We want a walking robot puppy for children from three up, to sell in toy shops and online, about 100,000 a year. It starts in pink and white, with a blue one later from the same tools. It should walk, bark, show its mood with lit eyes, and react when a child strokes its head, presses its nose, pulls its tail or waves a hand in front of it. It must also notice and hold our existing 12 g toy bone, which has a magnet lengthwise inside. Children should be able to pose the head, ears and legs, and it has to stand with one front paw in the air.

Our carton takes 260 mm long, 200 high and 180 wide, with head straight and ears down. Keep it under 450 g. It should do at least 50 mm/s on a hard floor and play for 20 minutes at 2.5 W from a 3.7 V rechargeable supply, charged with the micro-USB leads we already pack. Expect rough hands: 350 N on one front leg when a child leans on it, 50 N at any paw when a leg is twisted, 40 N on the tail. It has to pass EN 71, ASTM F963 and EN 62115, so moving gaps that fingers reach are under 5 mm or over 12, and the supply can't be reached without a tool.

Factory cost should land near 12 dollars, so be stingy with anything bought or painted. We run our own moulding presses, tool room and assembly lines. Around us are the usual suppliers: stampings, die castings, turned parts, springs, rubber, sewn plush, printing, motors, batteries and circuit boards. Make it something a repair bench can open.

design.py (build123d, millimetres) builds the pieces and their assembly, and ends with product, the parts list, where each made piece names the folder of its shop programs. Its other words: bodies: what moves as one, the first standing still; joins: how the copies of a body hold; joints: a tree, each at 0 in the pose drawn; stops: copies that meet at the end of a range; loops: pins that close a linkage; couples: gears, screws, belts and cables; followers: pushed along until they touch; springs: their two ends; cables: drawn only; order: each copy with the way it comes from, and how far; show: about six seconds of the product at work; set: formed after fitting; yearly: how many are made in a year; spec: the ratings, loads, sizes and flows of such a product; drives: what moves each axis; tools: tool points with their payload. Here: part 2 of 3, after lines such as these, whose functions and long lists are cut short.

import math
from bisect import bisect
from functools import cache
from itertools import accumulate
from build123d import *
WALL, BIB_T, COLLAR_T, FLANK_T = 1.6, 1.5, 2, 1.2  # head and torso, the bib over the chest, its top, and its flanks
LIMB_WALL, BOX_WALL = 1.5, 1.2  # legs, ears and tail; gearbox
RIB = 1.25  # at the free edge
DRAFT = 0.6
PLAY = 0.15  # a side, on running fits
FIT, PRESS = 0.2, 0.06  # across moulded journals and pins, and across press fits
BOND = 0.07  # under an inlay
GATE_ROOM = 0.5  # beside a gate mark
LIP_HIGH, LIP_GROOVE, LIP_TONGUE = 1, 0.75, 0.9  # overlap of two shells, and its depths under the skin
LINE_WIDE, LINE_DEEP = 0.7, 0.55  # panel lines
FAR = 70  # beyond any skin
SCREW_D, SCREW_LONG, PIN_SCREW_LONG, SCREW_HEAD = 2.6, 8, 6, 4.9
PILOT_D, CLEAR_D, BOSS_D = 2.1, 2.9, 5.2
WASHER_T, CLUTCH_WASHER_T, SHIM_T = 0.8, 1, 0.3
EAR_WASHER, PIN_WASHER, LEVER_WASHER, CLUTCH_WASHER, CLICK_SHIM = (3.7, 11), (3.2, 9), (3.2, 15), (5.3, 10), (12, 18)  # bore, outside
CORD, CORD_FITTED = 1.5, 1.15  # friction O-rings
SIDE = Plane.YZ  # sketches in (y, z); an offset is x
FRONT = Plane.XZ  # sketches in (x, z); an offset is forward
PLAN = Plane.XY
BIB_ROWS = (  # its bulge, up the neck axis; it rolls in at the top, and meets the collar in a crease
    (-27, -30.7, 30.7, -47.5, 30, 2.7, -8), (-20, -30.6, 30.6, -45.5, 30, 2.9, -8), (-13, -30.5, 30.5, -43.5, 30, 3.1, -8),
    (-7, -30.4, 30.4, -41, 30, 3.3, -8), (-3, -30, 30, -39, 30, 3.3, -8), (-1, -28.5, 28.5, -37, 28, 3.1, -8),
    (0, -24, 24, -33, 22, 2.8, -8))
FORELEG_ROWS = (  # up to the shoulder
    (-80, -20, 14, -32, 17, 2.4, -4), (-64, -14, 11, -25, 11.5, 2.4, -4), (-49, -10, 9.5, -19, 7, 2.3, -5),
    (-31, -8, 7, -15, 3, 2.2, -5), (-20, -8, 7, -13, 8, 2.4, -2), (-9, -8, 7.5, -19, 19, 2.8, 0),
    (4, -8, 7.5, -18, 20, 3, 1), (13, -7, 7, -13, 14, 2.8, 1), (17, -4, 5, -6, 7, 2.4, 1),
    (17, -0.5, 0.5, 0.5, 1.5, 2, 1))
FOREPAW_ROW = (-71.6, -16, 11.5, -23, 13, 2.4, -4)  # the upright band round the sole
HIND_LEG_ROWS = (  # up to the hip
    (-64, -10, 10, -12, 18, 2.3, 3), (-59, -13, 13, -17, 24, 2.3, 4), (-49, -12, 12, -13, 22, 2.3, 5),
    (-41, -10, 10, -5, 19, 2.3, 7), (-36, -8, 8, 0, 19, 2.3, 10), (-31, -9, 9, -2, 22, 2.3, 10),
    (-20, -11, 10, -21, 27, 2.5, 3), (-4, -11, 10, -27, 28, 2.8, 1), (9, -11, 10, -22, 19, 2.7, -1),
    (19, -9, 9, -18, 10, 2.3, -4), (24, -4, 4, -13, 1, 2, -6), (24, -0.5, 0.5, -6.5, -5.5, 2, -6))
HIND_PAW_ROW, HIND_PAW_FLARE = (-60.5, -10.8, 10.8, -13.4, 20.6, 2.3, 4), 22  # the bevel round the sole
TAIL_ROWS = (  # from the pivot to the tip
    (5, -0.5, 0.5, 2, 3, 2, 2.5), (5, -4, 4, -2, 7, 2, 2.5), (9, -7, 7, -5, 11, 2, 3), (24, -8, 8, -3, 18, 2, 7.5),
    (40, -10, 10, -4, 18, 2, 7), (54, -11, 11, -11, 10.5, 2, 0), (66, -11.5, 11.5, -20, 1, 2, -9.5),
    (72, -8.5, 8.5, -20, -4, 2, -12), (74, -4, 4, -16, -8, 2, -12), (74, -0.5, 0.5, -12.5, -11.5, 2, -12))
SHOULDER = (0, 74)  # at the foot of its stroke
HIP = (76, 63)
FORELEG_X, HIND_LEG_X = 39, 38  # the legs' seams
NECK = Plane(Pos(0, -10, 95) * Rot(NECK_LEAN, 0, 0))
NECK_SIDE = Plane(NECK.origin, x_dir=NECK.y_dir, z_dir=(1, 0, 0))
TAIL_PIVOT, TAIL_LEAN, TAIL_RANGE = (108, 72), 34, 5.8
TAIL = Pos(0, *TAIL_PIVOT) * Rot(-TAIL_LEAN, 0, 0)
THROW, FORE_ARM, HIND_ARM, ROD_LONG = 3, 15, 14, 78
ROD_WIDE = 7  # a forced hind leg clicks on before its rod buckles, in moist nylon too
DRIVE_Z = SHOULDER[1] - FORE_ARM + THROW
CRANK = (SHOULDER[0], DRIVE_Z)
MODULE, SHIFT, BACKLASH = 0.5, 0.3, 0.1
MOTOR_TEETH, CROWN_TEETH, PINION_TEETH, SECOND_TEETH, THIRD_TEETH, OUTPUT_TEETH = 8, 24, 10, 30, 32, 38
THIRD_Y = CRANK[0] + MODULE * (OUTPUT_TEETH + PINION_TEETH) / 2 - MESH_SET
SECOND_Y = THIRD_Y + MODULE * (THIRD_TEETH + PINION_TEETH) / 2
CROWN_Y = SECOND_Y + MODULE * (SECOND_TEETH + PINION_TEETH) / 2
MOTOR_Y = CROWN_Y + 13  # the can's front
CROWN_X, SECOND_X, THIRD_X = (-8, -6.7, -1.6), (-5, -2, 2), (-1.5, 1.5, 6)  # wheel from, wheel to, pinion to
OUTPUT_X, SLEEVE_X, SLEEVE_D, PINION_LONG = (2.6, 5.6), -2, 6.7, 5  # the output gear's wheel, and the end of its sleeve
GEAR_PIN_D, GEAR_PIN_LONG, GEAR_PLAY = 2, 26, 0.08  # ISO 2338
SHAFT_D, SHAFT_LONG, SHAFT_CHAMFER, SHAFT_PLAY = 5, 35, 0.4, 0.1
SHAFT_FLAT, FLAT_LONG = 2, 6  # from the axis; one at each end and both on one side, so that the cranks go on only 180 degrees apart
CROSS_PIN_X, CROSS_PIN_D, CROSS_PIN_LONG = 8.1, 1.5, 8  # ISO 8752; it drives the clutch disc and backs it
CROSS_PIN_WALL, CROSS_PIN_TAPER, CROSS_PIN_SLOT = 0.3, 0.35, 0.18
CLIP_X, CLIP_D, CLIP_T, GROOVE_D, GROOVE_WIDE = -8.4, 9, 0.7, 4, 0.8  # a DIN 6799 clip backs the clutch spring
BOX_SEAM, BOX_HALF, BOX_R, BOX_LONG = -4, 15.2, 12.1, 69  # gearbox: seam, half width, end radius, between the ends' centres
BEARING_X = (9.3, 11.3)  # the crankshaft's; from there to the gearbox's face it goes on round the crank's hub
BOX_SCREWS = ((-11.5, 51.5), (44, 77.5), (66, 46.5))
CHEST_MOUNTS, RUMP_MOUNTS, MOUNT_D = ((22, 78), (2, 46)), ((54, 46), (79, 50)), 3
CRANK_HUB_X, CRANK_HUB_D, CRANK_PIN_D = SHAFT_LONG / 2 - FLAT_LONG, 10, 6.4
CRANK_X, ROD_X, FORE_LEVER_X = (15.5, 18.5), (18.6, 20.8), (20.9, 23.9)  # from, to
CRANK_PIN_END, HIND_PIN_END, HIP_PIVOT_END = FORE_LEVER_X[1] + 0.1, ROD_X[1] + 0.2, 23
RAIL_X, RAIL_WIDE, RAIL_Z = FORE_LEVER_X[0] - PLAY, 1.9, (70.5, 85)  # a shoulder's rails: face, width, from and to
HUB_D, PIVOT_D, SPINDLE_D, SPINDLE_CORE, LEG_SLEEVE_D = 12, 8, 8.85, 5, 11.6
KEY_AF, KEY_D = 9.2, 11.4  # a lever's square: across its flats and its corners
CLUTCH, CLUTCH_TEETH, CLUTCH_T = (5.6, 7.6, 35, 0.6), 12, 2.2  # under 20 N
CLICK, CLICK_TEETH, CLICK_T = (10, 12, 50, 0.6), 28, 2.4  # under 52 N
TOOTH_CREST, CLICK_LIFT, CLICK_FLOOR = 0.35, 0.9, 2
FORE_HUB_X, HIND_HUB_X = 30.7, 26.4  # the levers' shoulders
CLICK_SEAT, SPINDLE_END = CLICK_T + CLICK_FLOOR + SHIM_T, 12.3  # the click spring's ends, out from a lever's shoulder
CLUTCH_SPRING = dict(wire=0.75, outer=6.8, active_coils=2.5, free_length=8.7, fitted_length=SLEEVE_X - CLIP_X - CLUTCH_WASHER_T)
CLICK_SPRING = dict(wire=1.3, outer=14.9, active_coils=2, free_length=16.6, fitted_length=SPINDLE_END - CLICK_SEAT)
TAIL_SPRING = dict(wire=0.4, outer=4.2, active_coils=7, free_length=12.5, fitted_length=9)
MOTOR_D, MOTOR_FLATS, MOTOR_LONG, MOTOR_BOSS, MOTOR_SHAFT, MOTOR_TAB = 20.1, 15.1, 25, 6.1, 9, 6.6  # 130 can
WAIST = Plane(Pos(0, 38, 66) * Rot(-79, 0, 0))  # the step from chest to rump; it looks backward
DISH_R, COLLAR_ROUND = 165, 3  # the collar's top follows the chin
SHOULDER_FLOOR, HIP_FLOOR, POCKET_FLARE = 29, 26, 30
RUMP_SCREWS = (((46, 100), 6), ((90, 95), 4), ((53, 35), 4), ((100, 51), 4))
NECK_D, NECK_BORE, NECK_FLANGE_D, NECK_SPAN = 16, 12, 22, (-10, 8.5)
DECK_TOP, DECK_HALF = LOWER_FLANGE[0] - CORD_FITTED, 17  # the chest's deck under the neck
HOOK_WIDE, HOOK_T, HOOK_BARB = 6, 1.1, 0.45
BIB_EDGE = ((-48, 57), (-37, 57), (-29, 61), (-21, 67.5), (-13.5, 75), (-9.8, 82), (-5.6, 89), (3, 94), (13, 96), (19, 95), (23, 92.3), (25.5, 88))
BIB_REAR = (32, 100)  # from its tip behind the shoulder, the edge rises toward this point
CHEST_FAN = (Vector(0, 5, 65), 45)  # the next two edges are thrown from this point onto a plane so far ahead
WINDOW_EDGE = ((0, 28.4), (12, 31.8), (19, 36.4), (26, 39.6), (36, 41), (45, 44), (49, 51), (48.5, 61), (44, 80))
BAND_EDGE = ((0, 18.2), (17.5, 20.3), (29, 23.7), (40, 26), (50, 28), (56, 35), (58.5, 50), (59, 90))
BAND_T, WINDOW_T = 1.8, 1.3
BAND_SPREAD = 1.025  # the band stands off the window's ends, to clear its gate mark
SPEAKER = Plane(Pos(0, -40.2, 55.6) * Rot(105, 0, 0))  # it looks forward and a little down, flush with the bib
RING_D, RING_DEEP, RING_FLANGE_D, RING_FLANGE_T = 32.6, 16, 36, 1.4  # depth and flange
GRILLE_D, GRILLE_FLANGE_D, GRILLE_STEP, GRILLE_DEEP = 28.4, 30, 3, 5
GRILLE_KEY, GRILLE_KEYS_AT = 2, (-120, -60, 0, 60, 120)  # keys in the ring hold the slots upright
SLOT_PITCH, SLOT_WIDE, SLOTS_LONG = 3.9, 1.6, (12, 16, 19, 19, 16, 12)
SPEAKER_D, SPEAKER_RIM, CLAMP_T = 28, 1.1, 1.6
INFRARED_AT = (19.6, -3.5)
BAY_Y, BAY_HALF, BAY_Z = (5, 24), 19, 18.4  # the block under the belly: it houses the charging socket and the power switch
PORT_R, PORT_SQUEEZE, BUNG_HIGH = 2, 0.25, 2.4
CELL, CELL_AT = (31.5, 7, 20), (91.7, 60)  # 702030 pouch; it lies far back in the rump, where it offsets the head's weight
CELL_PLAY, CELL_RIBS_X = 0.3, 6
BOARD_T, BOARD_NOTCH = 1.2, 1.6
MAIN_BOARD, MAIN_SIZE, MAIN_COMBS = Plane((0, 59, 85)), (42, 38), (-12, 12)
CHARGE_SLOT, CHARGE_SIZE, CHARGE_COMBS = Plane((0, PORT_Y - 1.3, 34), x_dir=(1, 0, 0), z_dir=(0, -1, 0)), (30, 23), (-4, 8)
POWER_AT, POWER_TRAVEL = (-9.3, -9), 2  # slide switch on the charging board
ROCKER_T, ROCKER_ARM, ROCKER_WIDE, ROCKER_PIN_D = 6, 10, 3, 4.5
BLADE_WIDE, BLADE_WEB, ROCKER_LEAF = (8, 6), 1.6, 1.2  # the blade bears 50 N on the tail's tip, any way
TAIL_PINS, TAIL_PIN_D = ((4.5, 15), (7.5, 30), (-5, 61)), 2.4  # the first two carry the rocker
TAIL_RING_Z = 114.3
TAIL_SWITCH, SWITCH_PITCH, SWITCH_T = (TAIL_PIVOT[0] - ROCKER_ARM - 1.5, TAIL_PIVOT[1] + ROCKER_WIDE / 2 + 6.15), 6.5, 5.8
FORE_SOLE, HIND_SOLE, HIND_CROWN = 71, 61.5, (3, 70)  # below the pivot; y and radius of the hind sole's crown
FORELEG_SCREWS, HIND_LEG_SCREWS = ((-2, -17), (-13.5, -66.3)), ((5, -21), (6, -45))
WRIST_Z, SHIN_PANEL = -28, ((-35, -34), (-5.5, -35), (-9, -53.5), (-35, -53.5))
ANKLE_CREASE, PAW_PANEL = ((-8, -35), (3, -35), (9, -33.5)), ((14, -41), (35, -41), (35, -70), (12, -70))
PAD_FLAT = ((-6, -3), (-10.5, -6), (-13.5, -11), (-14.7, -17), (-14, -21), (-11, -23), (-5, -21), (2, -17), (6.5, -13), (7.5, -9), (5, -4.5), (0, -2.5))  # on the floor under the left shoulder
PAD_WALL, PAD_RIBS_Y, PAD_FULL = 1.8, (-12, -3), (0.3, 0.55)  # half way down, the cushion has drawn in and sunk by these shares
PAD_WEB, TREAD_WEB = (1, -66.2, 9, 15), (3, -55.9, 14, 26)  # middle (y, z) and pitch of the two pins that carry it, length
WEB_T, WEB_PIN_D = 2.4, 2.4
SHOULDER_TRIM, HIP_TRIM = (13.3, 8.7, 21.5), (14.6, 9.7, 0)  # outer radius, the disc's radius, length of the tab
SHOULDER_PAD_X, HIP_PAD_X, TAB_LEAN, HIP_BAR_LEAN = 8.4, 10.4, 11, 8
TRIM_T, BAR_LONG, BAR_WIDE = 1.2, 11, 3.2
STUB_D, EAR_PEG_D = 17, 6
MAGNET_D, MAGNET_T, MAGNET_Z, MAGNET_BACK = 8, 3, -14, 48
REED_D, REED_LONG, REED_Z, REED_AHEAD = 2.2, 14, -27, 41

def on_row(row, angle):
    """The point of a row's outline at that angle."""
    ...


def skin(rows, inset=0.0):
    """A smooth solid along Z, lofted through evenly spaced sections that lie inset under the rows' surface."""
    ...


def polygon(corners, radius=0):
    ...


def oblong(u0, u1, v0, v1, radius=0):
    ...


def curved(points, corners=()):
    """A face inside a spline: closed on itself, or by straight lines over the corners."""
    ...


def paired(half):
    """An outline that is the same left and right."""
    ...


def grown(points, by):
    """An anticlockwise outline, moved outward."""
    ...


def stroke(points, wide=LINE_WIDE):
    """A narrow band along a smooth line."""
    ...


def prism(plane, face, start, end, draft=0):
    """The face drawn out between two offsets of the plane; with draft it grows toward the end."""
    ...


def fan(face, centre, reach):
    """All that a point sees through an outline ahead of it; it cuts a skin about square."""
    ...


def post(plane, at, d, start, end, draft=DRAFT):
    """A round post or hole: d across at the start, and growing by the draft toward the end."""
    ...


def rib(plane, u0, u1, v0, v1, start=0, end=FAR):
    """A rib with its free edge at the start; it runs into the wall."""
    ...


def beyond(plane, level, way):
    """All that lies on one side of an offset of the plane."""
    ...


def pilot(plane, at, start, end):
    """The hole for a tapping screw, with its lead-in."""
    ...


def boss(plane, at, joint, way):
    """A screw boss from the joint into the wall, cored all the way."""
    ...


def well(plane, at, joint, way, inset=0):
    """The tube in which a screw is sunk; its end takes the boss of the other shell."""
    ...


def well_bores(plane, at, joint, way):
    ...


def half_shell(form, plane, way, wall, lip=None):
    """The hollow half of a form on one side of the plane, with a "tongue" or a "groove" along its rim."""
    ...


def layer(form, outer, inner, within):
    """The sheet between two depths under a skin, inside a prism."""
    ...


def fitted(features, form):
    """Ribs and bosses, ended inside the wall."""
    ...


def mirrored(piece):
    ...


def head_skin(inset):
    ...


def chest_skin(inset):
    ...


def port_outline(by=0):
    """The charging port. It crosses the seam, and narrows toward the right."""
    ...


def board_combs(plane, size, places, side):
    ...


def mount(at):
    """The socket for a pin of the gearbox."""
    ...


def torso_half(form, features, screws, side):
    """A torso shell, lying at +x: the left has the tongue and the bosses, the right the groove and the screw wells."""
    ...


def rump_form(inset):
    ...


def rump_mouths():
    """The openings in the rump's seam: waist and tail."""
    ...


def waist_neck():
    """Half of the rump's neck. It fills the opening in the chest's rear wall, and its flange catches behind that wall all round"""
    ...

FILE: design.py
def cell_ribs():
    """Ribs before, over and under the cell, with lead-ins, and a stop for its end"""
    (y, z), end, front, half = CELL_AT, CELL[0] / 2 + CELL_PLAY, CELL_AT[0] - CELL[1] / 2 - 0.1, CELL[2] / 2 + CELL_PLAY
    walls = [rib(SIDE, front - RIB, front, z - 4, z + 7, CELL_RIBS_X),
             *(rib(SIDE, y - 2.5, y + 2.5, z + way * half, z + way * (half + RIB), CELL_RIBS_X) for way in (1, -1))]
    led_in = [wall.chamfer(0.6, None, wall.edges().group_by(Axis.X)[0].sort_by_distance((0, y, z))[:1]) for wall in walls]
    return [*led_in, rib(SIDE, front - 0.5, y + 2, z, z + RIB, end)]


def rump_half(side):
    y, z = TAIL_PIVOT
    seat = y - ROCKER_WIDE / 2 - TAIL_SPRING["fitted_length"]
    cup = TAIL_SPRING["outer"] / 2 + 0.25
    switch_pins = [(TAIL_SWITCH[0] + way * SWITCH_PITCH / 2, TAIL_SWITCH[1]) for way in (1, -1)]
    features = [
        *board_combs(MAIN_BOARD, MAIN_SIZE, MAIN_COMBS, side), *map(mount, RUMP_MOUNTS), *cell_ribs(),
        post(SIDE, TAIL_PIVOT, ROCKER_PIN_D + 2.6, ROCKER_T / 2 + PLAY, FAR) - post(SIDE, TAIL_PIVOT, ROCKER_PIN_D + 0.32, 0, FAR, -DRAFT),
        rib(SIDE, seat - RIB, seat + 3, z - ROCKER_ARM - cup - RIB, z - ROCKER_ARM + cup + RIB)
        - prism(SIDE, oblong(seat, seat + 6, z - ROCKER_ARM - cup, z - ROCKER_ARM + cup), 0, FAR, -DRAFT),  # the tail spring's seat
        rib(SIDE, y + ROCKER_WIDE / 2, y + 14, z - ROCKER_ARM, z - ROCKER_ARM + RIB, LIP_HIGH + 0.3),  # the tail's rest
        *(prism(SIDE, Pos(y, z) * Rot(0, 0, angle) * oblong(ROCKER_PIN_D / 2 + 0.5, 30, 0.4, 0.4 + RIB), ROCKER_T / 2 + 0.5, FAR, DRAFT)
          for angle in (-90, -30)),  # webs tie the pivot's tube to the rear wall
        *(post(SIDE, at, 3.2, SWITCH_T / 2 + 0.05, FAR) for at in switch_pins)]
    with BuildPart() as half:
        add(torso_half(rump_form, features, RUMP_SCREWS, side))
        add([waist_neck(), *(post(SIDE, at, 1.85, 0.3, SWITCH_T / 2 + 0.05) for at in switch_pins)])
        add(rump_mouths(), mode=Mode.SUBTRACT)
        add(post(SIDE, HIP, HUB_D + 2 * PLAY, HIP_FLOOR - 3, HIP_FLOOR + 1, 0), mode=Mode.SUBTRACT)
    return half.part


def make_left_rump_shell():
    return rump_half(1)


def make_right_rump_shell():
    return mirrored(rump_half(-1))


def bib_zone(by=0):
    """All above the bib's lower edge."""
    edge = [(y + by, z - by) for y, z in BIB_EDGE]
    return prism(SIDE, curved(edge, [BIB_REAR, (120, BIB_REAR[1]), (120, 250), (-150, 250), (-150, edge[0][1])]), -150, 150)


def hook_window(way):
    """The opening through which the mould reaches a hook's barb."""
    return prism(NECK, oblong(-HOOK_WIDE / 2 - 0.1, HOOK_WIDE / 2 + 0.1, way * (DECK_HALF - 2), way * (DECK_HALF + 0.1)), DECK_TOP - 1.4, 5, 0.8)


@cache
def bib_form(inset):
    """The collar with its dished top, and the bulge below it. Both are flat where the forelegs pass."""
    with BuildPart() as form:
        add(chest_skin(inset - BIB_T - BOND))
        add(NECK * Pos(0, 0, DISH_R) * Rot(0, -90, 0) * Solid.make_sphere(DISH_R + inset * (COLLAR_T - BOND) / BIB_T), mode=Mode.SUBTRACT)
        if not inset:
            fillet(form.faces().filter_by(GeomType.SPHERE).edges(), COLLAR_ROUND)
        add(NECK * skin(BIB_ROWS, inset))
        flanks = [Plane(NECK.location * Pos(side * (SHOULDER_FLOOR + FLANK_T), 0, 0) * Rot(0, side * (90 - DRAFT), 0)) for side in SIDES]
        add([beyond(flank, -inset * (FLANK_T - BOND) / BIB_T, 1) for flank in flanks], mode=Mode.SUBTRACT)
    return form.part


def make_bib():
    stem, catch = DECK_HALF + 0.1, DECK_TOP - 1.4
    hook = [(stem, 0), (stem, catch), (stem - HOOK_BARB - 0.1, catch), (stem - HOOK_BARB - 0.1, catch - 0.4), (stem + 0.2, catch - 2),
            (stem + HOOK_T, catch - 2), (stem + HOOK_T + 0.35, 0)]
    with BuildPart() as bib:
        add(bib_form(0))
        add(bib_zone() - beyond(WAIST, -0.3, 1), mode=Mode.INTERSECT)
        add(bib_form(BIB_T), mode=Mode.SUBTRACT)
        add([post(NECK, (0, 0), NECK_FLANGE_D + 1, -5, 5, 0), post(SPEAKER, (0, 0), RING_D + 0.5, 8, -14, 0)], mode=Mode.SUBTRACT)
        for way in (1, -1):  # two hooks catch under the chest's deck
            add(prism(NECK_SIDE, polygon([(way * y, z) for y, z in hook]), -HOOK_WIDE / 2, HOOK_WIDE / 2))
            add(hook_window(way), mode=Mode.SUBTRACT)
    return bib.part


def above(edge, by=0):
    """All over an edge that runs across the chest, seen from the front."""
    half = [(x + by if x else 0, z - by) for x, z in edge]
    line = [(-x, z) for x, z in half[:0:-1]] + half
    return fan(curved(line, [(line[-1][0], 100), (line[0][0], 100)]), *CHEST_FAN)


def make_chest_window():
    with BuildPart() as window:
        add(layer(chest_skin, -WINDOW_T - BOND, -BOND, above(WINDOW_EDGE)))
        add([bib_zone(0.1), post(SPEAKER, (0, 0), RING_D + 0.5, 8, -16, 0)], mode=Mode.SUBTRACT)
    return window.part


def make_chest_band():
    with BuildPart() as band:
        add(layer(chest_skin, -BAND_T - BOND, -BOND, above(BAND_EDGE)))
        add([bib_zone(0.1), above([(x * BAND_SPREAD, z) for x, z in WINDOW_EDGE], 0.1)], mode=Mode.SUBTRACT)
    return band.part


def make_speaker_ring():
    r, bore, back = RING_D / 2, GRILLE_FLANGE_D / 2 + 0.1, -RING_DEEP
    with BuildPart() as ring:
        with BuildSketch(FRONT) as section:
            add(polygon([(GRILLE_D / 2 + 0.1, -0.6), (GRILLE_D / 2 + 0.1, -GRILLE_STEP), (bore, -GRILLE_STEP), (bore + 0.15, back),
                         (RING_FLANGE_D / 2, back), (RING_FLANGE_D / 2, back + RING_FLANGE_T), (r + 0.15, back + RING_FLANGE_T), (r, -0.6)]))
            fillet(section.vertices().group_by(Axis.Y)[-1].sort_by(Axis.X)[-1], 1.2)
        revolve(axis=Axis.Z)
        key = prism(PLAN, oblong(-GRILLE_KEY / 2, GRILLE_KEY / 2, GRILLE_D / 2 + 0.15, r - 0.5), 0.5 - GRILLE_STEP, -GRILLE_DEEP, 0)
        add([Rot(0, 0, angle) * key for angle in GRILLE_KEYS_AT])
    return ring.part


def grille_dome(inset):
    return Pos(0, 0, 0.9 - 60) * Rot(0, 90, 0) * Solid.make_sphere(60 - inset)


def make_speaker_grille():
    with BuildPart() as grille:
        add(post(PLAN, (0, 0), GRILLE_D, -GRILLE_DEEP, 3, 0) & grille_dome(0))
        add(post(PLAN, (0, 0), GRILLE_FLANGE_D, -GRILLE_DEEP, -GRILLE_STEP, 0))
        add(post(PLAN, (0, 0), GRILLE_D - 3, 3, -GRILLE_DEEP) & grille_dome(1.5), mode=Mode.SUBTRACT)
        with BuildSketch():
            for k, long in enumerate(SLOTS_LONG):
                with Locations(((k - 2.5) * SLOT_PITCH, -0.5)):
                    SlotOverall(long, SLOT_WIDE, rotation=90)
            for angle in GRILLE_KEYS_AT:
                add(oblong(-GRILLE_KEY / 2 - 0.05, GRILLE_KEY / 2 + 0.05, GRILLE_D / 2 + 0.05, 20), rotation=angle)
        extrude(amount=10, both=True, mode=Mode.SUBTRACT)
    return grille.part


def make_speaker_clamp():  # centres and presses the speaker's rim, and holds the infrared pair
    with BuildPart() as clamp:
        with BuildSketch(PLAN.offset(-RING_DEEP)):
            Circle(RING_FLANGE_D / 2)
            add(polygon(paired([(18, -9.3), (22.4, -5.5), (22.4, -1.5), (17.5, 9.3)])))
            Circle(10.5, mode=Mode.SUBTRACT)
            with Locations(*paired([INFRARED_AT])):
                Circle(1.55, mode=Mode.SUBTRACT)
        extrude(amount=-CLAMP_T)
        rim = -GRILLE_DEEP - SPEAKER_RIM
        add(post(PLAN, (0, 0), GRILLE_FLANGE_D, -GRILLE_DEEP - PLAY, -RING_DEEP) - post(PLAN, (0, 0), SPEAKER_D - 1.6, -RING_DEEP, rim))
        add(post(PLAN, (0, 0), SPEAKER_D + 0.1, rim, 0), mode=Mode.SUBTRACT)
    return clamp.part


def make_port_cover():  # a soft bung over the charging socket, with a lip for a fingernail
    lip = BAY_Z - 0.2
    with BuildPart() as cover:
        add(prism(PLAN, port_outline(1.2), lip, lip - 1))
        add(prism(PLAN, port_outline(PORT_SQUEEZE), lip + BUNG_HIGH, lip))
        chamfer(cover.faces().sort_by(Axis.Z)[-1].edges(), 0.4)
        add(prism(PLAN, port_outline(-1), lip + BUNG_HIGH, lip), mode=Mode.SUBTRACT)
    return cover.part


def slotted_board(size, combs):
    """A board whose edge notches straddle the shells' ribs."""
    with BuildPart() as board:
        with BuildSketch():
            RectangleRounded(*size, 1.5)
            with Locations(*paired([(size[0] / 2, v) for v in combs])):
                RectangleRounded(2 * BOARD_NOTCH, RIB + 0.3, 0.5, mode=Mode.SUBTRACT)
        extrude(amount=BOARD_T)
    return board.part


def make_main_board():
    return slotted_board(MAIN_SIZE, MAIN_COMBS)


def make_charging_board():
    with BuildPart() as board:
        add(slotted_board(CHARGE_SIZE, CHARGE_COMBS))
        for x, d in ((-4.1, 1.5), (-2, 0.9), (0, 0.9), (2, 0.9), (4.1, 1.5)):  # the slide switch's legs
            with Locations((POWER_AT[0] + x, POWER_AT[1])):
                Hole(d / 2)
    return board.part


# ---------------------------------------------------------------- Tail
def tail_form(inset):
    return skin(TAIL_ROWS, inset)


def blade_spans():
    """From the pivot to the first pin, and on to the second: ends and width."""
    stations = [Vector(0, 0), *(Vector(*at) for at in TAIL_PINS)]
    return zip(stations, stations[1:], BLADE_WIDE)


def rocker_blade(by=0):
    """The rocker's blade inside the tail, seen from the side."""
    with BuildSketch() as blade:
        for a, b, wide in blade_spans():
            SlotCenterPoint((a + b) / 2, b, wide + 2 * by)
    return blade.face()


def tail_mouths():
    return [prism(SIDE, rocker_blade(0.1), -ROCKER_T / 2 - 0.05, ROCKER_T / 2 + 0.05)]


def tail_half(side):
    ring = TAIL.inverse() * prism(PLAN, oblong(-20, 20, 110, 170), TAIL_RING_Z - LINE_WIDE / 2, TAIL_RING_Z + LINE_WIDE / 2)
    if side > 0:
        posts = [post(SIDE, at, TAIL_PIN_D + 1, 0, FAR) for at in TAIL_PINS]
    else:
        posts = [post(SIDE, at, TAIL_PIN_D + 2.2, 0, FAR) - post(SIDE, at, TAIL_PIN_D + 0.1, 0, FAR, -DRAFT) for at in TAIL_PINS]
    with BuildPart() as half:
        add(half_shell(tail_form, SIDE, 1, LIMB_WALL))
        add(fitted(posts, tail_form(LIMB_WALL / 2)))
        add([*tail_mouths(), ring - tail_form(LINE_DEEP)], mode=Mode.SUBTRACT)
        if side > 0:
            add([post(SIDE, at, TAIL_PIN_D - 0.1, -ROCKER_T / 2 - 2, ROCKER_T / 2 + 0.05) for at in TAIL_PINS])
            chamfer(half.edges().group_by(Axis.X)[0], 0.3)
    return half.part


def make_left_tail_half():
    return tail_half(1)


def make_right_tail_half():
    return mirrored(tail_half(-1))

def make_tail_rocker():  # a springy leaf works the switch, and an arm bears on the spring
    half = ROCKER_WIDE / 2
    with BuildSketch() as pockets:
        for a, b, wide in blade_spans():
            SlotCenterPoint((a + b) / 2, b - (b - a).normalized() * 4.8, wide - 4)
    with BuildPart() as rocker:
        with BuildSketch(SIDE):
            add(rocker_blade(), rotation=-TAIL_LEAN)
            add(oblong(-ROCKER_ARM - 0.8, 0, half - ROCKER_LEAF, half, 0.5))
            add(oblong(-half, half, -ROCKER_ARM - 2.6, 0, 0.4))
            with Locations(Rot(0, 0, -TAIL_LEAN)), Locations(*TAIL_PINS[:2]):
                Circle((TAIL_PIN_D + FIT) / 2, mode=Mode.SUBTRACT)
        extrude(amount=ROCKER_T / 2)
        add(post(SIDE, (0, 0), ROCKER_PIN_D, ROCKER_T / 2 + 3.5, ROCKER_T / 2))
        chamfer(rocker.edges().sort_by(Axis.X)[-1], 0.4)
        add([prism(SIDE, Rot(0, 0, -TAIL_LEAN) * face, BLADE_WEB / 2, ROCKER_T) for face in pockets.faces()], mode=Mode.SUBTRACT)
        add(post(SIDE, (0, 0), 2, 0, ROCKER_T + 2), mode=Mode.SUBTRACT)
        mirror(about=SIDE)
        add(post(FRONT, (0, -ROCKER_ARM), 2.8, 0, half + 2.5, 0))  # the spring's spigot
    return rocker.part


# ---------------------------------------------------------------- Legs, about the pivot; the left's outer shell lies at +x
def fore_sole(inset):
    """All under a foreleg's shells, which have draft from the seam."""
    z = inset - FORE_SOLE
    return prism(FRONT, polygon(paired([(0, z), (FAR, z + FAR * math.tan(math.radians(DRAFT))), (FAR, z - 30)])), -FAR, FAR)


def hind_sole(inset):
    """All under a hind leg's crowned shells."""
    y, radius = HIND_CROWN
    ball = Pos(0, y, radius - HIND_SOLE) * Rot(0, -90, 0) * Solid.make_sphere(radius - inset)
    return prism(PLAN, oblong(-22, 22, y - 30, y + 30), 12 - HIND_SOLE, -20 - HIND_SOLE) - ball


def floor_under(leg):
    """The floor under the pivot of a leg that stands, in the leg's own axes."""
    return Plane(leg.inverse() * Pos(leg.position.X, leg.position.Y, 0))


def web_pins(web):
    y, z, pitch, _ = web
    return [(y - pitch / 2, z), (y + pitch / 2, z)]


def paw_web(web, foot):
    """The web by which a pad or tread hangs between the leg's shells."""
    y, z, pitch, long = web
    top = z + WEB_PIN_D + 0.4
    with BuildPart() as tongue:
        add(rib(PLAN, -WEB_T / 2, WEB_T / 2, y - long / 2, y + long / 2, top, foot))
        chamfer(tongue.edges().filter_by(Axis.X).group_by(Axis.Z)[-1], (long - pitch) / 2 - 1.5)
        add([post(SIDE, at, WEB_PIN_D + 0.1, -WEB_T, WEB_T, 0) for at in web_pins(web)], mode=Mode.SUBTRACT)
    return tongue.part


def web_posts(web, way):
    return [post(SIDE, at, d, way * start, way * FAR) for at in web_pins(web) for d, start in ((WEB_PIN_D, 0.1), (WEB_PIN_D + 0.8, WEB_T / 2 + 0.05))]


def web_slot(web, drop):
    y, _, _, long = web
    return prism(SIDE, oblong(y - long / 2 - 0.2, y + long / 2 + 0.2, -drop - 1, 3.6 - drop), -WEB_T / 2 - PLAY, WEB_T / 2 + PLAY) - web_posts(web, 1) - web_posts(web, -1)


def trim_outline(size, by=0):
    """A ring's outline; a shoulder's has the keyhole's tab."""
    radius, _, tab = size
    with BuildSketch() as outline:
        Circle(radius + by)
        if tab:
            add(polygon([(-5 - by, -8), (-1.7 - by, -tab - 2 - by), (1.7 + by, -tab - 2 - by), (5 + by, -8)], 1.7 + by))
            fillet([v for v in outline.vertices() if abs(math.hypot(v.X, v.Y) - radius - by) < 0.01 and v.Y < -5], 3 - by)
    return outline.face()


def trim_opening(size, pad_x):
    return post(SIDE, (0, 0), 2 * (size[1] + TRIM_T + 0.2), pad_x - 5, pad_x + 1)


def forepaw_rim():
    return [on_row(FOREPAW_ROW, a) for a in range(110, 470, 30)]


def forepaw_outline(inset=0):
    return curved(grown([(p.X, p.Y) for p in forepaw_rim()], -inset))


@cache
def foreleg_form(inset):
    with BuildPart() as form:
        add(skin(FORELEG_ROWS, inset))
        add(beyond(PLAN, -50, -1) - prism(PLAN, forepaw_outline(inset), -90, -40), mode=Mode.SUBTRACT)
        add(fore_sole(inset), mode=Mode.SUBTRACT)
    return form.part


def foreleg_mouths():
    return [web_slot(PAD_WEB, FORE_SOLE)]


def leg_half(form, way, screws, features, lines, mouths):
    """A leg shell: the outer (way 1) has the bosses, the inner the screw wells."""
    fixings = [boss(SIDE, at, -2, 1) if way > 0 else well(SIDE, at, -2, -1) for at in screws]
    with BuildPart() as half:
        add(half_shell(form, SIDE, way, LIMB_WALL))
        add(fitted(features + fixings, form(LIMB_WALL / 2)))
        add([prism(SIDE, line, -way, way * 20) - form(LINE_DEEP) for line in lines] + mouths, mode=Mode.SUBTRACT)
        if way < 0:
            add([bore for at in screws for bore in well_bores(SIDE, at, -2, -1)], mode=Mode.SUBTRACT)
    return half.part


def panel_line(corners):
    outline = polygon(corners, 2.5).outer_wire()
    return Face(outline.offset_2d(LINE_WIDE), [outline])


def foreleg_half(way):
    y, z = FORELEG_SCREWS[1]
    tie = [rib(SIDE, y - 1.8, y + 1.8, z - 6, z - 1.6, 0.5)] if way > 0 else []  # from the paw's boss to the sole
    lines = [oblong(-30, 30, WRIST_Z, WRIST_Z + LINE_WIDE), panel_line(SHIN_PANEL)]
    return leg_half(foreleg_form, way, FORELEG_SCREWS, web_posts(PAD_WEB, way) + tie, lines, foreleg_mouths())


def face_teeth(plane, level, size, count, by=0):
    """Radial ridges on a face; the piece that drives them has the same as notches."""
    inner, outer, slope, high = size
    foot = TOOTH_CREST / 2 + (high + 0.02) / math.tan(math.radians(slope))
    section = polygon(paired([(foot, -0.02), (TOOTH_CREST / 2, high)]))
    ridge = prism(SIDE, section, inner + 0.2 - by, outer - 0.2 + 4 * by)
    return [plane.offset(level) * Rot(0, 0, k * 360 / count) * ridge for k in range(count)]


@cache
def make_left_foreleg_outer():
    with BuildPart() as shell:
        add(foreleg_half(1))
        pad = prism(SIDE, Rot(0, 0, -TAB_LEAN) * trim_outline(SHOULDER_TRIM, 0.6), SHOULDER_PAD_X, 2.5, 8)
        add(pad - skin(FORELEG_ROWS, LIMB_WALL / 2))
        add(trim_opening(SHOULDER_TRIM, SHOULDER_PAD_X), mode=Mode.SUBTRACT)
    return shell.part


def inner_shell(half, form, hub):
    """A leg's inner shell. Its ring of ridges lies on the lever's click disc, and its sleeve on the lever's spindle"""
    face, floor, end = hub + CLICK_T, hub + CLICK_T + CLICK_FLOOR, hub + SPINDLE_END - CLICK_LIFT
    recess = 2 * CLICK[1] + 0.6
    with BuildPart() as shell:
        add(half)
        add(fitted([post(SIDE, (0, 0), recess + 2.6, floor, hub)], form(LIMB_WALL / 2)))
        add(post(SIDE, (0, 0), recess, face, hub - 2, 0), mode=Mode.SUBTRACT)
        add([post(SIDE, (0, 0), 2 * CLICK[1], face, floor, 0), post(SIDE, (0, 0), LEG_SLEEVE_D, end, floor, 1)])
        add(face_teeth(SIDE.reverse(), -face, CLICK, CLICK_TEETH))
        add([post(SIDE, (0, 0), SPINDLE_D + FIT, hub + SPINDLE_END, hub), post(SIDE, (0, 0), SPINDLE_D, face + 0.6, face - 0.1, 45)], mode=Mode.SUBTRACT)
    return shell.part


@cache
def make_left_foreleg_inner():
    return inner_shell(foreleg_half(-1), foreleg_form, FORE_HUB_X - FORELEG_X)


def make_right_foreleg_outer():
    return mirrored(make_left_foreleg_outer())


def make_right_foreleg_inner():
    return mirrored(make_left_foreleg_inner())


@cache
def make_left_paw_pad():  # a cushion that rounds off the paw; it glides while the hind treads push
    rim, flat = forepaw_rim(), [floor_under(FORELEG[1]).from_local_coords(at) for at in PAD_FLAT]
    drawn_in, sunk = PAD_FULL
    middle = [Vector(a.X + (b.X - a.X) * drawn_in, a.Y + (b.Y - a.Y) * drawn_in, a.Z + (b.Z - a.Z) * sunk) for a, b in zip(rim, flat)]
    run = [0, *accumulate((b - a).length for a, b in zip(rim, rim[1:] + rim[:1]))]
    cushion = Solid.make_loft([Wire([Edge.make_spline(ring, periodic=True, parameters=run)]) for ring in (rim, middle, flat)])
    with BuildSketch() as pockets:
        add(forepaw_outline(PAD_WALL))
        Rectangle(WEB_T + 0.4, FAR, mode=Mode.SUBTRACT)
        with Locations(*((0, y) for y in PAD_RIBS_Y)):
            Rectangle(FAR, RIB, mode=Mode.SUBTRACT)
    with BuildPart() as pad:
        add(prism(PLAN, forepaw_outline(), FOREPAW_ROW[0], -FORE_SOLE))
        add(cushion)
        add([prism(PLAN, face, -80, -60) & Pos(0, 0, PAD_WALL) * cushion for face in pockets.faces()], mode=Mode.SUBTRACT)
        add(paw_web(PAD_WEB, FOREPAW_ROW[0] + 0.2))
    return pad.part


def make_right_paw_pad():
    return mirrored(make_left_paw_pad())


def hind_paw_bevel(inset):
    flare, outline = math.radians(HIND_PAW_FLARE), [tuple(on_row(HIND_PAW_ROW, a))[:2] for a in range(20, 380, 30)]
    rings = [Pos(0, 0, z) * curved(grown(outline, (z - HIND_PAW_ROW[0]) * math.tan(flare) - inset / math.cos(flare))) for z in (-66, -48)]
    return Solid.make_loft([ring.outer_wire() for ring in rings], ruled=True)


@cache
def hind_leg_form(inset):
    with BuildPart() as form:
        add(skin(HIND_LEG_ROWS, inset))
        add(beyond(PLAN, -50, -1) - hind_paw_bevel(inset), mode=Mode.SUBTRACT)
        add(hind_sole(inset), mode=Mode.SUBTRACT)
    return form.part


def hind_leg_mouths():
    return [web_slot(TREAD_WEB, HIND_SOLE)]


def hind_leg_half(way):
    return leg_half(hind_leg_form, way, HIND_LEG_SCREWS, web_posts(TREAD_WEB, way), [stroke(ANKLE_CREASE), panel_line(PAW_PANEL)], hind_leg_mouths())


@cache
def make_left_hind_leg_outer():
    with BuildPart() as shell:
        add(hind_leg_half(1))
        add(post(SIDE, (0, 0), 2 * HIP_TRIM[0] + 1.2, HIP_PAD_X, 2.5, 8) - skin(HIND_LEG_ROWS, LIMB_WALL / 2))
        add(trim_opening(HIP_TRIM, HIP_PAD_X), mode=Mode.SUBTRACT)
    return shell.part


@cache
def make_left_hind_leg_inner():
    return inner_shell(hind_leg_half(-1), hind_leg_form, HIND_HUB_X - HIND_LEG_X)


def make_right_hind_leg_outer():
    return mirrored(make_left_hind_leg_outer())


def make_right_hind_leg_inner():
    return mirrored(make_left_hind_leg_inner())


def make_paw_tread():  # a flat, soft sole that carries the paw's bevel down to the floor
    with BuildPart() as tread:
        add(hind_paw_bevel(0))
        split(bisect_by=floor_under(HIND_LEG[1]))
        add(hind_sole(0), mode=Mode.INTERSECT)
        add(paw_web(TREAD_WEB, -HIND_SOLE - 0.3))
    return tread.part


def trim(size):
    """A ring with a sunk floor that covers the leg's screw, and a bar that stands through the centre disc."""
    disc = size[1]
    with BuildPart() as piece:
        add(prism(PLAN, trim_outline(size), 0, TRIM_T))
        fillet(piece.faces().sort_by(Axis.Z)[-1].edges(), 0.6)
        add(post(PLAN, (0, 0), 2 * (disc + TRIM_T + 0.1), 0, -TRIM_T, 0))
        chamfer(piece.edges().sort_by(Axis.Z)[0], 0.3)
        add(post(PLAN, (0, 0), 2 * (disc + PLAY), 0, TRIM_T, 0), mode=Mode.SUBTRACT)
        with BuildSketch():
            SlotOverall(BAR_LONG, BAR_WIDE)
        extrude(amount=TRIM_T + 0.8)
        fillet(piece.faces().sort_by(Axis.Z)[-1].edges(), 0.6)
        with BuildSketch(PLAN.offset(-TRIM_T)):
            SlotOverall(BAR_LONG - 2, BAR_WIDE - 2)
        extrude(amount=TRIM_T + 0.7, mode=Mode.SUBTRACT)
    return piece.part


def trim_disc(size):
    with BuildPart() as disc:
        add(post(PLAN, (0, 0), 2 * size[1], 0, TRIM_T + 0.3, 0))
        add(post(PLAN, (0, 0), 2 * size[1] - 3.6, TRIM_T - 0.1, TRIM_T + 0.4, 68), mode=Mode.SUBTRACT)  # dished inside a narrow rim
        with BuildSketch():
            SlotOverall(BAR_LONG + 0.2, BAR_WIDE + 0.2)
        extrude(amount=TRIM_T, mode=Mode.SUBTRACT)
    return disc.part


def make_shoulder_trim():
    return trim(SHOULDER_TRIM)


def make_hip_trim():
    return trim(HIP_TRIM)


def make_shoulder_disc():
    return trim_disc(SHOULDER_TRIM)


def make_hip_disc():
    return trim_disc(HIP_TRIM)


# ---------------------------------------------------------------- Leg drive
def gearbox_room(way, inset):
    """One side of the gearbox from its seam, inset under the outer faces."""
    with BuildPart() as room:
        with BuildSketch(SIDE.offset(BOX_SEAM)):
            with Locations((CRANK[0] + BOX_LONG / 2, DRIVE_Z)):
                SlotCenterToCenter(BOX_LONG, 2 * (BOX_R - inset))
        extrude(amount=BOX_HALF - inset - way * BOX_SEAM, dir=(way, 0, 0), taper=DRAFT)
    return room.part


def gearbox_mouths():
    """Notches in the seam for the motor's leads."""
    return [post(FRONT, (BOX_SEAM, DRIVE_Z + way * MOTOR_TAB), 2, -BOX_LONG - 5, -BOX_LONG - 13, 0) for way in (1, -1)]


def guide_outline(top=RAIL_Z[1], by=0):
    """The tab on each side wall that carries a shoulder's rails."""
    half = (PIVOT_D + FIT) / 2 + RAIL_WIDE + by
    return oblong(SHOULDER[0] - half, SHOULDER[0] + half, RAIL_Z[0], top)


def gearbox_half(way):
    wall, face = way * (BOX_HALF - BOX_WALL), way * BOX_HALF
    inside = gearbox_room(way, BOX_WALL / 2)
    with BuildPart() as half:
        add(gearbox_room(way, 0))
        for at in (*BOX_SCREWS, *CHEST_MOUNTS, *RUMP_MOUNTS):  # lugs outside the wall
            inward = math.degrees(math.atan2(DRIVE_Z - at[1], min(max(at[0], CRANK[0]), CRANK[0] + BOX_LONG) - at[0]))
            web = Pos(*at) * Rot(0, 0, inward) * oblong(0, 5, -0.7, 0.7)
            if at not in BOX_SCREWS:
                add([post(SIDE, at, MOUNT_D, face + way * 3.5, BOX_SEAM), post(SIDE, at, MOUNT_D - 0.8, face + way * 3.9, face + way * 3.5, 45), prism(SIDE, web, face, BOX_SEAM, DRAFT)])
            elif way > 0:
                add([post(SIDE, at, BOSS_D, BOX_SEAM + 7, BOX_SEAM), prism(SIDE, web, BOX_SEAM + 7, BOX_SEAM, DRAFT), post(SIDE, at, 4.4, BOX_SEAM - 0.8, BOX_SEAM, 10)])
                add(pilot(SIDE, at, BOX_SEAM - 0.8, BOX_SEAM + 7), mode=Mode.SUBTRACT)
            else:
                add(post(SIDE, at, 7.4, BOX_SEAM - 2.3, BOX_SEAM))
                add([post(SIDE, at, CLEAR_D, BOX_SEAM - 3, BOX_SEAM, 0), post(SIDE, at, 4.48, BOX_SEAM - 0.9, BOX_SEAM, 10)], mode=Mode.SUBTRACT)
        add(prism(SIDE, guide_outline(DRIVE_Z + BOX_R + 0.1, -0.3), BOX_SEAM, wall, DRAFT))  # land for the core that forms the tab
        add([gearbox_room(way, BOX_WALL), *gearbox_mouths()], mode=Mode.SUBTRACT)
        # Motor cradle: two bulkheads for its bosses, two ribs for its can
        back = MOTOR_Y + MOTOR_LONG + 0.15
        ribs = [rib(SIDE, y, y + RIB, DRIVE_Z - high, DRIVE_Z + high, BOX_SEAM, face) for y, high in ((MOTOR_Y - RIB - 0.1, 14), (MOTOR_Y + 4, 14), (MOTOR_Y + 16, 14), (back, 4.8))]
        add(fitted(ribs, inside))
        add(motor_plane() * prism(PLAN, motor_outline(0.05), -1, 1 - MOTOR_LONG), mode=Mode.SUBTRACT)
        add(post(motor_plane(), (0, 0), MOTOR_BOSS + 0.1, 3, -MOTOR_LONG - 3, 0), mode=Mode.SUBTRACT)
        for y, span in ((CROWN_Y, CROWN_X), (SECOND_Y, SECOND_X), (THIRD_Y, THIRD_X)):  # seats of the gear pins
            end = span[-1] + 0.15 if way > 0 else span[0] - 0.15
            add(post(SIDE, (y, DRIVE_Z), GEAR_PIN_D + 2.5, end, wall))
            floor, mouth = way * (GEAR_PIN_LONG / 2 + 0.15), way * (GEAR_PIN_LONG / 2 - 2.6)
            add([post(SIDE, (y, DRIVE_Z), GEAR_PIN_D + 0.04, floor, mouth, 0), post(SIDE, (y, DRIVE_Z), GEAR_PIN_D + 0.04, mouth, end)], mode=Mode.SUBTRACT)
        inner, outer = (way * x for x in BEARING_X)  # a stepped bearing: it centres the crankshaft, and backs the crank's hub under a blow
        add([post(SIDE, CRANK, CRANK_HUB_D + 3.2, outer - way * 1.4, wall), post(SIDE, CRANK, SHAFT_D + 3.2, inner, outer)])
        add([post(SIDE, CRANK, CRANK_HUB_D + FIT, outer, face), post(SIDE, CRANK, SHAFT_D + SHAFT_PLAY, inner, outer, 0),
             post(SIDE, CRANK, SHAFT_D - 0.1, inner + way * 0.4, inner, 45)], mode=Mode.SUBTRACT)
        add(post(SIDE, HIP, PIVOT_D, way * HIP_PIVOT_END, face))  # hip pivot
        chamfer(half.edges().sort_by(Axis.X)[-1 if way > 0 else 0], 0.4)
        add(post(SIDE, HIP, PIVOT_D - 3, face, way * HIP_PIVOT_END), mode=Mode.SUBTRACT)
        add(prism(SIDE, guide_outline(), way * RAIL_X, wall, DRAFT))
        slot = (PIVOT_D + FIT) / 2
        add(prism(SIDE, oblong(SHOULDER[0] - slot, SHOULDER[0] + slot, DRIVE_Z + 6, 100), face, way * 25, DRAFT), mode=Mode.SUBTRACT)
    return half.part


def make_left_gearbox_half():
    return gearbox_half(1)


def make_right_gearbox_half():
    return gearbox_half(-1)


def gear_outline(teeth, shift, phase=0):
    """Involute teeth of 20 degrees; at phase 0 a tooth points along +x, at 0.5 a gap."""
    pressure, pitch = math.radians(20), MODULE * teeth / 2
    base, root, tip = pitch * math.cos(pressure), pitch + MODULE * (shift - 1.25), pitch + MODULE * (shift + (0.85 if shift > 0 else 1))
    thick = MODULE * (math.pi / 2 + 2 * shift * math.tan(pressure)) - BACKLASH / 2

    def flank(r, tooth, way):
        rolled = math.acos(min(base / r, 1))
        angle = 2 * math.pi * (tooth + phase) / teeth + way * (thick / 2 / pitch + math.tan(pressure) - pressure - math.tan(rolled) + rolled)
        return Vector(r * math.cos(angle), r * math.sin(angle))

    start, edges = max(base, root), []
    for k in range(teeth):
        for way in (-1, 1):
            edges.append(Edge.make_three_point_arc(*(flank(r, k, way) for r in (start, (start + tip) / 2, tip))))
            if start > root:
                edges.append(Edge.make_line(flank(root, k, way), flank(start, k, way)))
        edges += [Edge.make_line(flank(tip, k, -1), flank(tip, k, 1)), Edge.make_line(flank(root, k, 1), flank(root, k + 1, -1))]
    return Face(Wire(edges))


def cluster(teeth, span):
    """A wheel and a pinion in one, free on a steel pin."""
    with BuildPart() as gear:
        add(prism(PLAN, gear_outline(teeth, -SHIFT, 0.5), 0, span[1] - span[0]))
        add(prism(PLAN, gear_outline(PINION_TEETH, SHIFT), span[1] - span[0], span[2] - span[0]))
        Hole((GEAR_PIN_D + GEAR_PLAY) / 2)
    return gear.part


def make_second_gear():
    return cluster(SECOND_TEETH, SECOND_X)


def make_third_gear():
    return cluster(THIRD_TEETH, THIRD_X)


def make_crown_gear():
    disc, pitch = CROWN_X[1] - CROWN_X[0], MODULE * CROWN_TEETH / 2
    tooth = prism(SIDE, polygon([(-0.45, disc), (0.45, disc), (0.11, disc + 1), (-0.11, disc + 1)]), pitch - 0.2, pitch + 0.9)
    with BuildPart() as gear:
        add(post(PLAN, (0, 0), 2 * pitch + 2.2, 0, disc, 0))
        with PolarLocations(0, CROWN_TEETH, 180 / CROWN_TEETH):
            add(tooth)
        add(prism(PLAN, gear_outline(PINION_TEETH, SHIFT), disc, CROWN_X[2] - CROWN_X[0]))
        Hole((GEAR_PIN_D + GEAR_PLAY) / 2)
    return gear.part


def make_motor_pinion():
    with BuildPart() as pinion:
        add(prism(PLAN, gear_outline(MOTOR_TEETH, SHIFT), 0, PINION_LONG))
        Hole(0.97)  # pressed on the 2 mm shaft
        add(post(PLAN, (0, 0), 1.8, 0.35, 0, 35), mode=Mode.SUBTRACT)
    return pinion.part


def make_output_gear():  # free on the round shaft; the spring on its sleeve presses its notches onto the clutch disc
    wide = OUTPUT_X[1] - OUTPUT_X[0]
    with BuildPart() as gear:
        add(prism(PLAN, gear_outline(OUTPUT_TEETH, -SHIFT, 0.5), 0, wide))
        add(post(PLAN, (0, 0), SLEEVE_D, SLEEVE_X - OUTPUT_X[0], 0))
        add(face_teeth(PLAN.reverse(), -wide, CLUTCH, CLUTCH_TEETH, 0.15), mode=Mode.SUBTRACT)
        Hole((SHAFT_D + GEAR_PLAY) / 2)
    return gear.part


def make_clutch_disc():  # pressed on the shaft, until the cross pin lies in the slot in its back
    floor, back = CROSS_PIN_X - CROSS_PIN_D / 2 - OUTPUT_X[1], BEARING_X[0] - 0.2 - OUTPUT_X[1]
    with BuildPart() as disc:
        add([post(PLAN, (0, 0), 2 * CLUTCH[1], 0, CLUTCH_T, 0), post(PLAN, (0, 0), CROSS_PIN_LONG + 3, CLUTCH_T, back, 0)])
        add(face_teeth(PLAN.reverse(), 0, CLUTCH, CLUTCH_TEETH))
        Hole((SHAFT_D - PRESS) / 2)
        chamfer(disc.faces().sort_by(Axis.Z)[-1].inner_wires()[0].edges(), 0.3)
        add(post(PLAN, (0, 0), 2 * CLUTCH[0] - 0.4, 0, GATE_ROOM, 0), mode=Mode.SUBTRACT)  # clears the gear's gate marks
        with BuildSketch(PLAN.offset(floor)):
            Rectangle(CROSS_PIN_LONG + 0.5, CROSS_PIN_D + 0.1)
        extrude(amount=back, mode=Mode.SUBTRACT)
    return disc.part


def shaft_end(by=0):
    """The crankshaft's section at a flat."""
    with BuildSketch() as end:
        Circle(SHAFT_D / 2 + by)
        add(oblong(-SHAFT_D, SHAFT_FLAT + by, -SHAFT_D, SHAFT_D), mode=Mode.INTERSECT)
    return end.face()


def make_crankshaft():  # hardened, tempered and ground
    with BuildPart() as shaft:
        Cylinder(SHAFT_D / 2, SHAFT_LONG, rotation=(0, 0, 90))
        chamfer(shaft.edges().filter_by(GeomType.CIRCLE), SHAFT_CHAMFER)
        add([prism(PLAN, oblong(SHAFT_FLAT, SHAFT_D, -SHAFT_D, SHAFT_D), way * CRANK_HUB_X, way * SHAFT_LONG) for way in (1, -1)], mode=Mode.SUBTRACT)
        with BuildSketch(PLAN.offset(CLIP_X - CLIP_T)):
            Circle(SHAFT_D)
            Circle(GROOVE_D / 2, mode=Mode.SUBTRACT)
        extrude(amount=GROOVE_WIDE, mode=Mode.SUBTRACT)
        add(post(SIDE, (0, CROSS_PIN_X), CROSS_PIN_D, -SHAFT_D, SHAFT_D, 0), mode=Mode.SUBTRACT)
    return shaft.part


def make_crank():  # z is the distance from the dog's middle, as on the levers
    pin = (0, -THROW)
    with BuildPart() as crank:
        add([post(PLAN, (0, 0), CRANK_HUB_D, CRANK_HUB_X, CRANK_X[0]), post(PLAN, (0, 0), 2 * THROW + CRANK_PIN_D + 1, *CRANK_X, -DRAFT),
             post(PLAN, pin, CRANK_PIN_D, CRANK_X[1], CRANK_PIN_END, 0)])
        chamfer([crank.edges().sort_by(Axis.Z)[k] for k in (0, -1)], 0.3)
        fillet(crank.edges().filter_by_position(Axis.Z, CRANK_X[1] - 0.01, CRANK_X[1] + 0.01).sort_by(SortBy.LENGTH)[0], 0.4)
        add(pilot(PLAN, pin, CRANK_PIN_END, CRANK_PIN_END + WASHER_T - PIN_SCREW_LONG - 0.5), mode=Mode.SUBTRACT)
        add(prism(PLAN, shaft_end(-PRESS / 2), 0, SHAFT_LONG / 2), mode=Mode.SUBTRACT)  # pressed on; the flats drive
        chamfer(crank.faces().sort_by(Axis.Z)[0].inner_wires()[0].edges(), 0.3)
    return crank.part


def link_outline(long, d0, d1):
    """Two eyes, the second at -y, and the web between them."""
    with BuildSketch() as link:
        Circle(d0 / 2)
        with Locations((0, -long)):
            Circle(d1 / 2)
        add(polygon(paired([(d1 / 2 - 0.5, -long), (d0 / 2 - 1, 0)])))
    return link.face()


def eye_bores(at, start, end):
    """The hole that runs on a crank pin, with its lead-in at the start."""
    return [post(PLAN, at, CRANK_PIN_D + FIT, start, end, 0), post(PLAN, at, CRANK_PIN_D, start + 0.4, start, 45)]


def lever_key(by=0):
    with BuildSketch() as key:
        Circle(KEY_D / 2 + by)
        Rectangle(KEY_AF + 2 * by, KEY_AF + 2 * by, mode=Mode.INTERSECT)
    return key.face()


def lever_end(start, hub):
    """A lever's hub through the torso's wall, the square on which its click disc is pressed, and the leg's spindle."""
    with BuildPart() as end:
        add([post(PLAN, (0, 0), HUB_D - 0.1, hub, start), post(PLAN, (0, 0), SPINDLE_D, hub + SPINDLE_END, hub)])
        chamfer(end.edges().sort_by(Axis.Z)[-1], 0.4)
        add(prism(PLAN, lever_key(), hub, hub + CLICK_T - 0.1))
    return end.part


def lever_bores(start, hub):
    """The core from inside, and the pilot for the leg's screw."""
    step = hub + SPINDLE_END - SCREW_LONG
    return [post(PLAN, (0, 0), SPINDLE_CORE, step, start), *pilot(PLAN, (0, 0), hub + SPINDLE_END, step - 1)]


def make_fore_lever():  # the dog's weight leans its top on the gearbox's rails, and its eye on the crank pin's washer
    top, eye, rim = HUB_D + 4.6, PIN_WASHER[1] + 3.2, 1.2
    with BuildPart() as lever:
        add(prism(PLAN, link_outline(FORE_ARM, top, eye), FORE_LEVER_X[0], FORE_LEVER_X[1] + 3))
        add(prism(PLAN, link_outline(FORE_ARM, top - 2 * rim, eye - 2 * rim), FORE_LEVER_X[1], FORE_HUB_X), mode=Mode.SUBTRACT)
        add([post(PLAN, (0, 0), PIVOT_D, CRANK_X[0], FORE_LEVER_X[0]), lever_end(FORE_LEVER_X[1], FORE_HUB_X)])
        chamfer(lever.edges().sort_by(Axis.Z)[0], 0.4)
        add([*lever_bores(CRANK_X[0], FORE_HUB_X), *eye_bores((0, -FORE_ARM), *FORE_LEVER_X)], mode=Mode.SUBTRACT)
    return lever.part


def make_hind_lever():  # its boss stands between the gearbox and the rump's wall
    pin, pivot_end = (0, HIND_ARM), HIP_PIVOT_END + 0.4
    with BuildPart() as lever:
        add(prism(PLAN, Rot(0, 0, 180) * link_outline(HIND_ARM, HUB_D + 1, CRANK_PIN_D + 3), CRANK_X[0], CRANK_X[1] - 0.1))
        add([post(PLAN, (0, 0), HUB_D + 1.6, HIP_FLOOR - WALL - 0.2, CRANK_X[0], 2 * DRAFT), lever_end(CRANK_X[1], HIND_HUB_X),
             post(PLAN, pin, CRANK_PIN_D, CRANK_X[0], HIND_PIN_END, 0)])
        add([post(PLAN, (0, 0), PIVOT_D + FIT, pivot_end, CRANK_X[0]), *lever_bores(pivot_end - 1, HIND_HUB_X),
             *pilot(PLAN, pin, HIND_PIN_END, CRANK_X[0])], mode=Mode.SUBTRACT)
    return lever.part


def make_side_rod():
    thick = ROD_X[1] - ROD_X[0]
    with BuildPart() as rod:
        with BuildSketch():
            add(oblong(0, ROD_LONG, -ROD_WIDE / 2, ROD_WIDE / 2))
            with Locations((0, 0), (ROD_LONG, 0)):
                Circle(CRANK_PIN_D / 2 + 2)
        extrude(amount=thick)
        add([rib(PLAN, 11, ROD_LONG - 11, -0.7, 0.7, *span) for span in ((-2.6, 0), (thick + 2.2, thick))])  # against buckling sideways
        add([bore for x in (0, ROD_LONG) for bore in eye_bores((x, 0), 0, thick)], mode=Mode.SUBTRACT)
    return rod.part


def make_click_disc():  # pressed on a lever's square, so without play; its notches hold the leg every 13 degrees
    with BuildPart() as disc:
        with BuildSketch():
            Circle(CLICK[1])
            add(lever_key(-PRESS / 2), mode=Mode.SUBTRACT)
        extrude(amount=CLICK_T)
        chamfer(disc.faces().sort_by(Axis.Z)[0].inner_wires()[0].edges(), 0.3)
        add(face_teeth(PLAN.reverse(), -CLICK_T, CLICK, CLICK_TEETH, 0.2), mode=Mode.SUBTRACT)
    return disc.part


def coil(spring):
    with BuildPart() as tube:
        with BuildSketch():
            Circle(spring["outer"] / 2)
            Circle(spring["outer"] / 2 - spring["wire"], mode=Mode.SUBTRACT)
        extrude(amount=spring["fitted_length"])
    return tube.part


def make_clutch_spring():
    return coil(CLUTCH_SPRING)


def make_click_spring():
    return coil(CLICK_SPRING)


def make_tail_spring():
    return coil(TAIL_SPRING)


# ---------------------------------------------------------------- Bought parts
def turned(profile):
    with BuildPart() as part:
        with BuildSketch(FRONT):
            add(polygon(profile))
        revolve(axis=Axis.Z)
    return part.part


def motor_plane():
    return Plane((BOX_SEAM, MOTOR_Y, DRIVE_Z), x_dir=(0, 0, 1), z_dir=(0, -1, 0))


def motor_outline(by=0):
    with BuildSketch() as can:
        Circle(MOTOR_D / 2 + by)
        Rectangle(2 * MOTOR_D, MOTOR_FLATS + 2 * by, mode=Mode.INTERSECT)
    return can.face()


def make_motor():
    with BuildPart() as motor:
        add(prism(PLAN, motor_outline(), 0, 5 - MOTOR_LONG))
        fillet(motor.faces().sort_by(Axis.Z)[-1].edges(), 0.9)
        add(prism(PLAN, motor_outline(-0.5), 5 - MOTOR_LONG, -MOTOR_LONG))  # end cap
        add(post(PLAN, (0, 0), MOTOR_BOSS, 1.6, -MOTOR_LONG - 1.5, 0))
        add(post(PLAN, (0, 0), 2.04, 2, -2.6, 0), mode=Mode.SUBTRACT)
        with Locations((-MOTOR_TAB, 0, -MOTOR_LONG - 1.5), (MOTOR_TAB, 0, -MOTOR_LONG - 1.5)):
            Box(0.4, 2, 3)  # terminals
    return motor.part

def make_motor_shaft():
    return turned([(0, -2.5), (1, -2.5), (1, MOTOR_SHAFT - 0.2), (0.8, MOTOR_SHAFT), (0, MOTOR_SHAFT)])


def make_gear_pin():
    r = GEAR_PIN_D / 2
    return turned([(0, 0), (r - 0.2, 0), (r, 0.2), (r, GEAR_PIN_LONG - 0.2), (r - 0.2, GEAR_PIN_LONG), (0, GEAR_PIN_LONG)])


def pan_screw(d, long, head, point):
    with BuildPart() as screw:
        add(turned([(0, -long), (point[0] / 2, -long), (d / 2, point[1] - long), (d / 2, 0), (head / 2, 0), (head / 2, 1.2), (head / 3, 2.1), (0, 2.1)]))
        with BuildSketch(PLAN.offset(2.1)):  # cross recess
            Rectangle(2.6, 0.6)
            Rectangle(0.6, 2.6)
        extrude(amount=-1.1, mode=Mode.SUBTRACT)
    return screw.part


def make_screw():
    return pan_screw(SCREW_D, SCREW_LONG, SCREW_HEAD, (0.5, 2.1))


def make_pin_screw():
    return pan_screw(SCREW_D, PIN_SCREW_LONG, SCREW_HEAD, (0.5, 2.1))


def make_shaft_clip():
    with BuildPart() as clip:
        with BuildSketch():
            Circle(CLIP_D / 2)
            Circle(GROOVE_D / 2, mode=Mode.SUBTRACT)
            add(polygon(paired([(1.67, 0), (1.67, 1.5), (2.3, CLIP_D / 2)])), mode=Mode.SUBTRACT)
        extrude(amount=CLIP_T)
    return clip.part


def plain_ring(bore, outside, thick=WASHER_T):
    return turned([(bore / 2, 0), (outside / 2, 0), (outside / 2, thick), (bore / 2, thick)])


def make_ear_washer():
    return plain_ring(*EAR_WASHER)


def make_pin_washer():
    return plain_ring(*PIN_WASHER)


def make_lever_washer():
    return plain_ring(*LEVER_WASHER)


def make_clutch_washer():
    return plain_ring(*CLUTCH_WASHER, CLUTCH_WASHER_T)


def make_click_shim():
    return plain_ring(*CLICK_SHIM, SHIM_T)


def make_cross_pin():
    with BuildPart() as pin:
        with Locations((0, 0, -CROSS_PIN_LONG / 2)):
            Cylinder(CROSS_PIN_D / 2, CROSS_PIN_LONG)
            chamfer(pin.edges().filter_by(GeomType.CIRCLE), CROSS_PIN_TAPER, CROSS_PIN_WALL / 2)
            Cylinder(CROSS_PIN_D / 2 - CROSS_PIN_WALL, CROSS_PIN_LONG, mode=Mode.SUBTRACT)
        with Locations((0, -CROSS_PIN_D / 2, -CROSS_PIN_LONG / 2)):
            Box(CROSS_PIN_SLOT, CROSS_PIN_D, CROSS_PIN_LONG, mode=Mode.SUBTRACT)
    return pin.part


def o_ring(bore):
    with BuildPart() as ring:
        Torus((bore + CORD) / 2, CORD / 2)
    return ring.part


def make_ear_o_ring():
    return o_ring(EAR_PEG_D)


def make_neck_o_ring():
    return o_ring(NECK_D)


def make_magnet():
    with BuildPart() as magnet:
        add(post(PLAN, (0, 0), MAGNET_D, 0, MAGNET_T, 0))
        chamfer(magnet.edges().filter_by(GeomType.CIRCLE), 0.2)
    return magnet.part


def make_reed_switch():
    half = [(0.25, REED_LONG / 2 + 2), (0.25, REED_LONG / 2), (REED_D / 2, REED_LONG / 2 - 1)]
    return turned([(0, half[0][1]), *half, *((r, -z) for r, z in reversed(half)), (0, -half[0][1])])


def make_touch_foil():
    return layer(head_skin, WALL + BOND, WALL + 0.3, prism(PLAN, oblong(-10, 10, -18, -3), 30, FAR))


def make_infrared_part():
    with BuildPart() as lamp:
        add(turned([(0, 0), (1.9, 0), (1.9, 1), (1.5, 1), (1.5, 5.15), (0, 5.15)]))
        fillet(lamp.edges().sort_by(Axis.Z)[-1], 1.4)
        with Locations((0, -1.25, -2), (0, 1.25, -2)):
            Box(0.5, 0.5, 4)
    return lamp.part
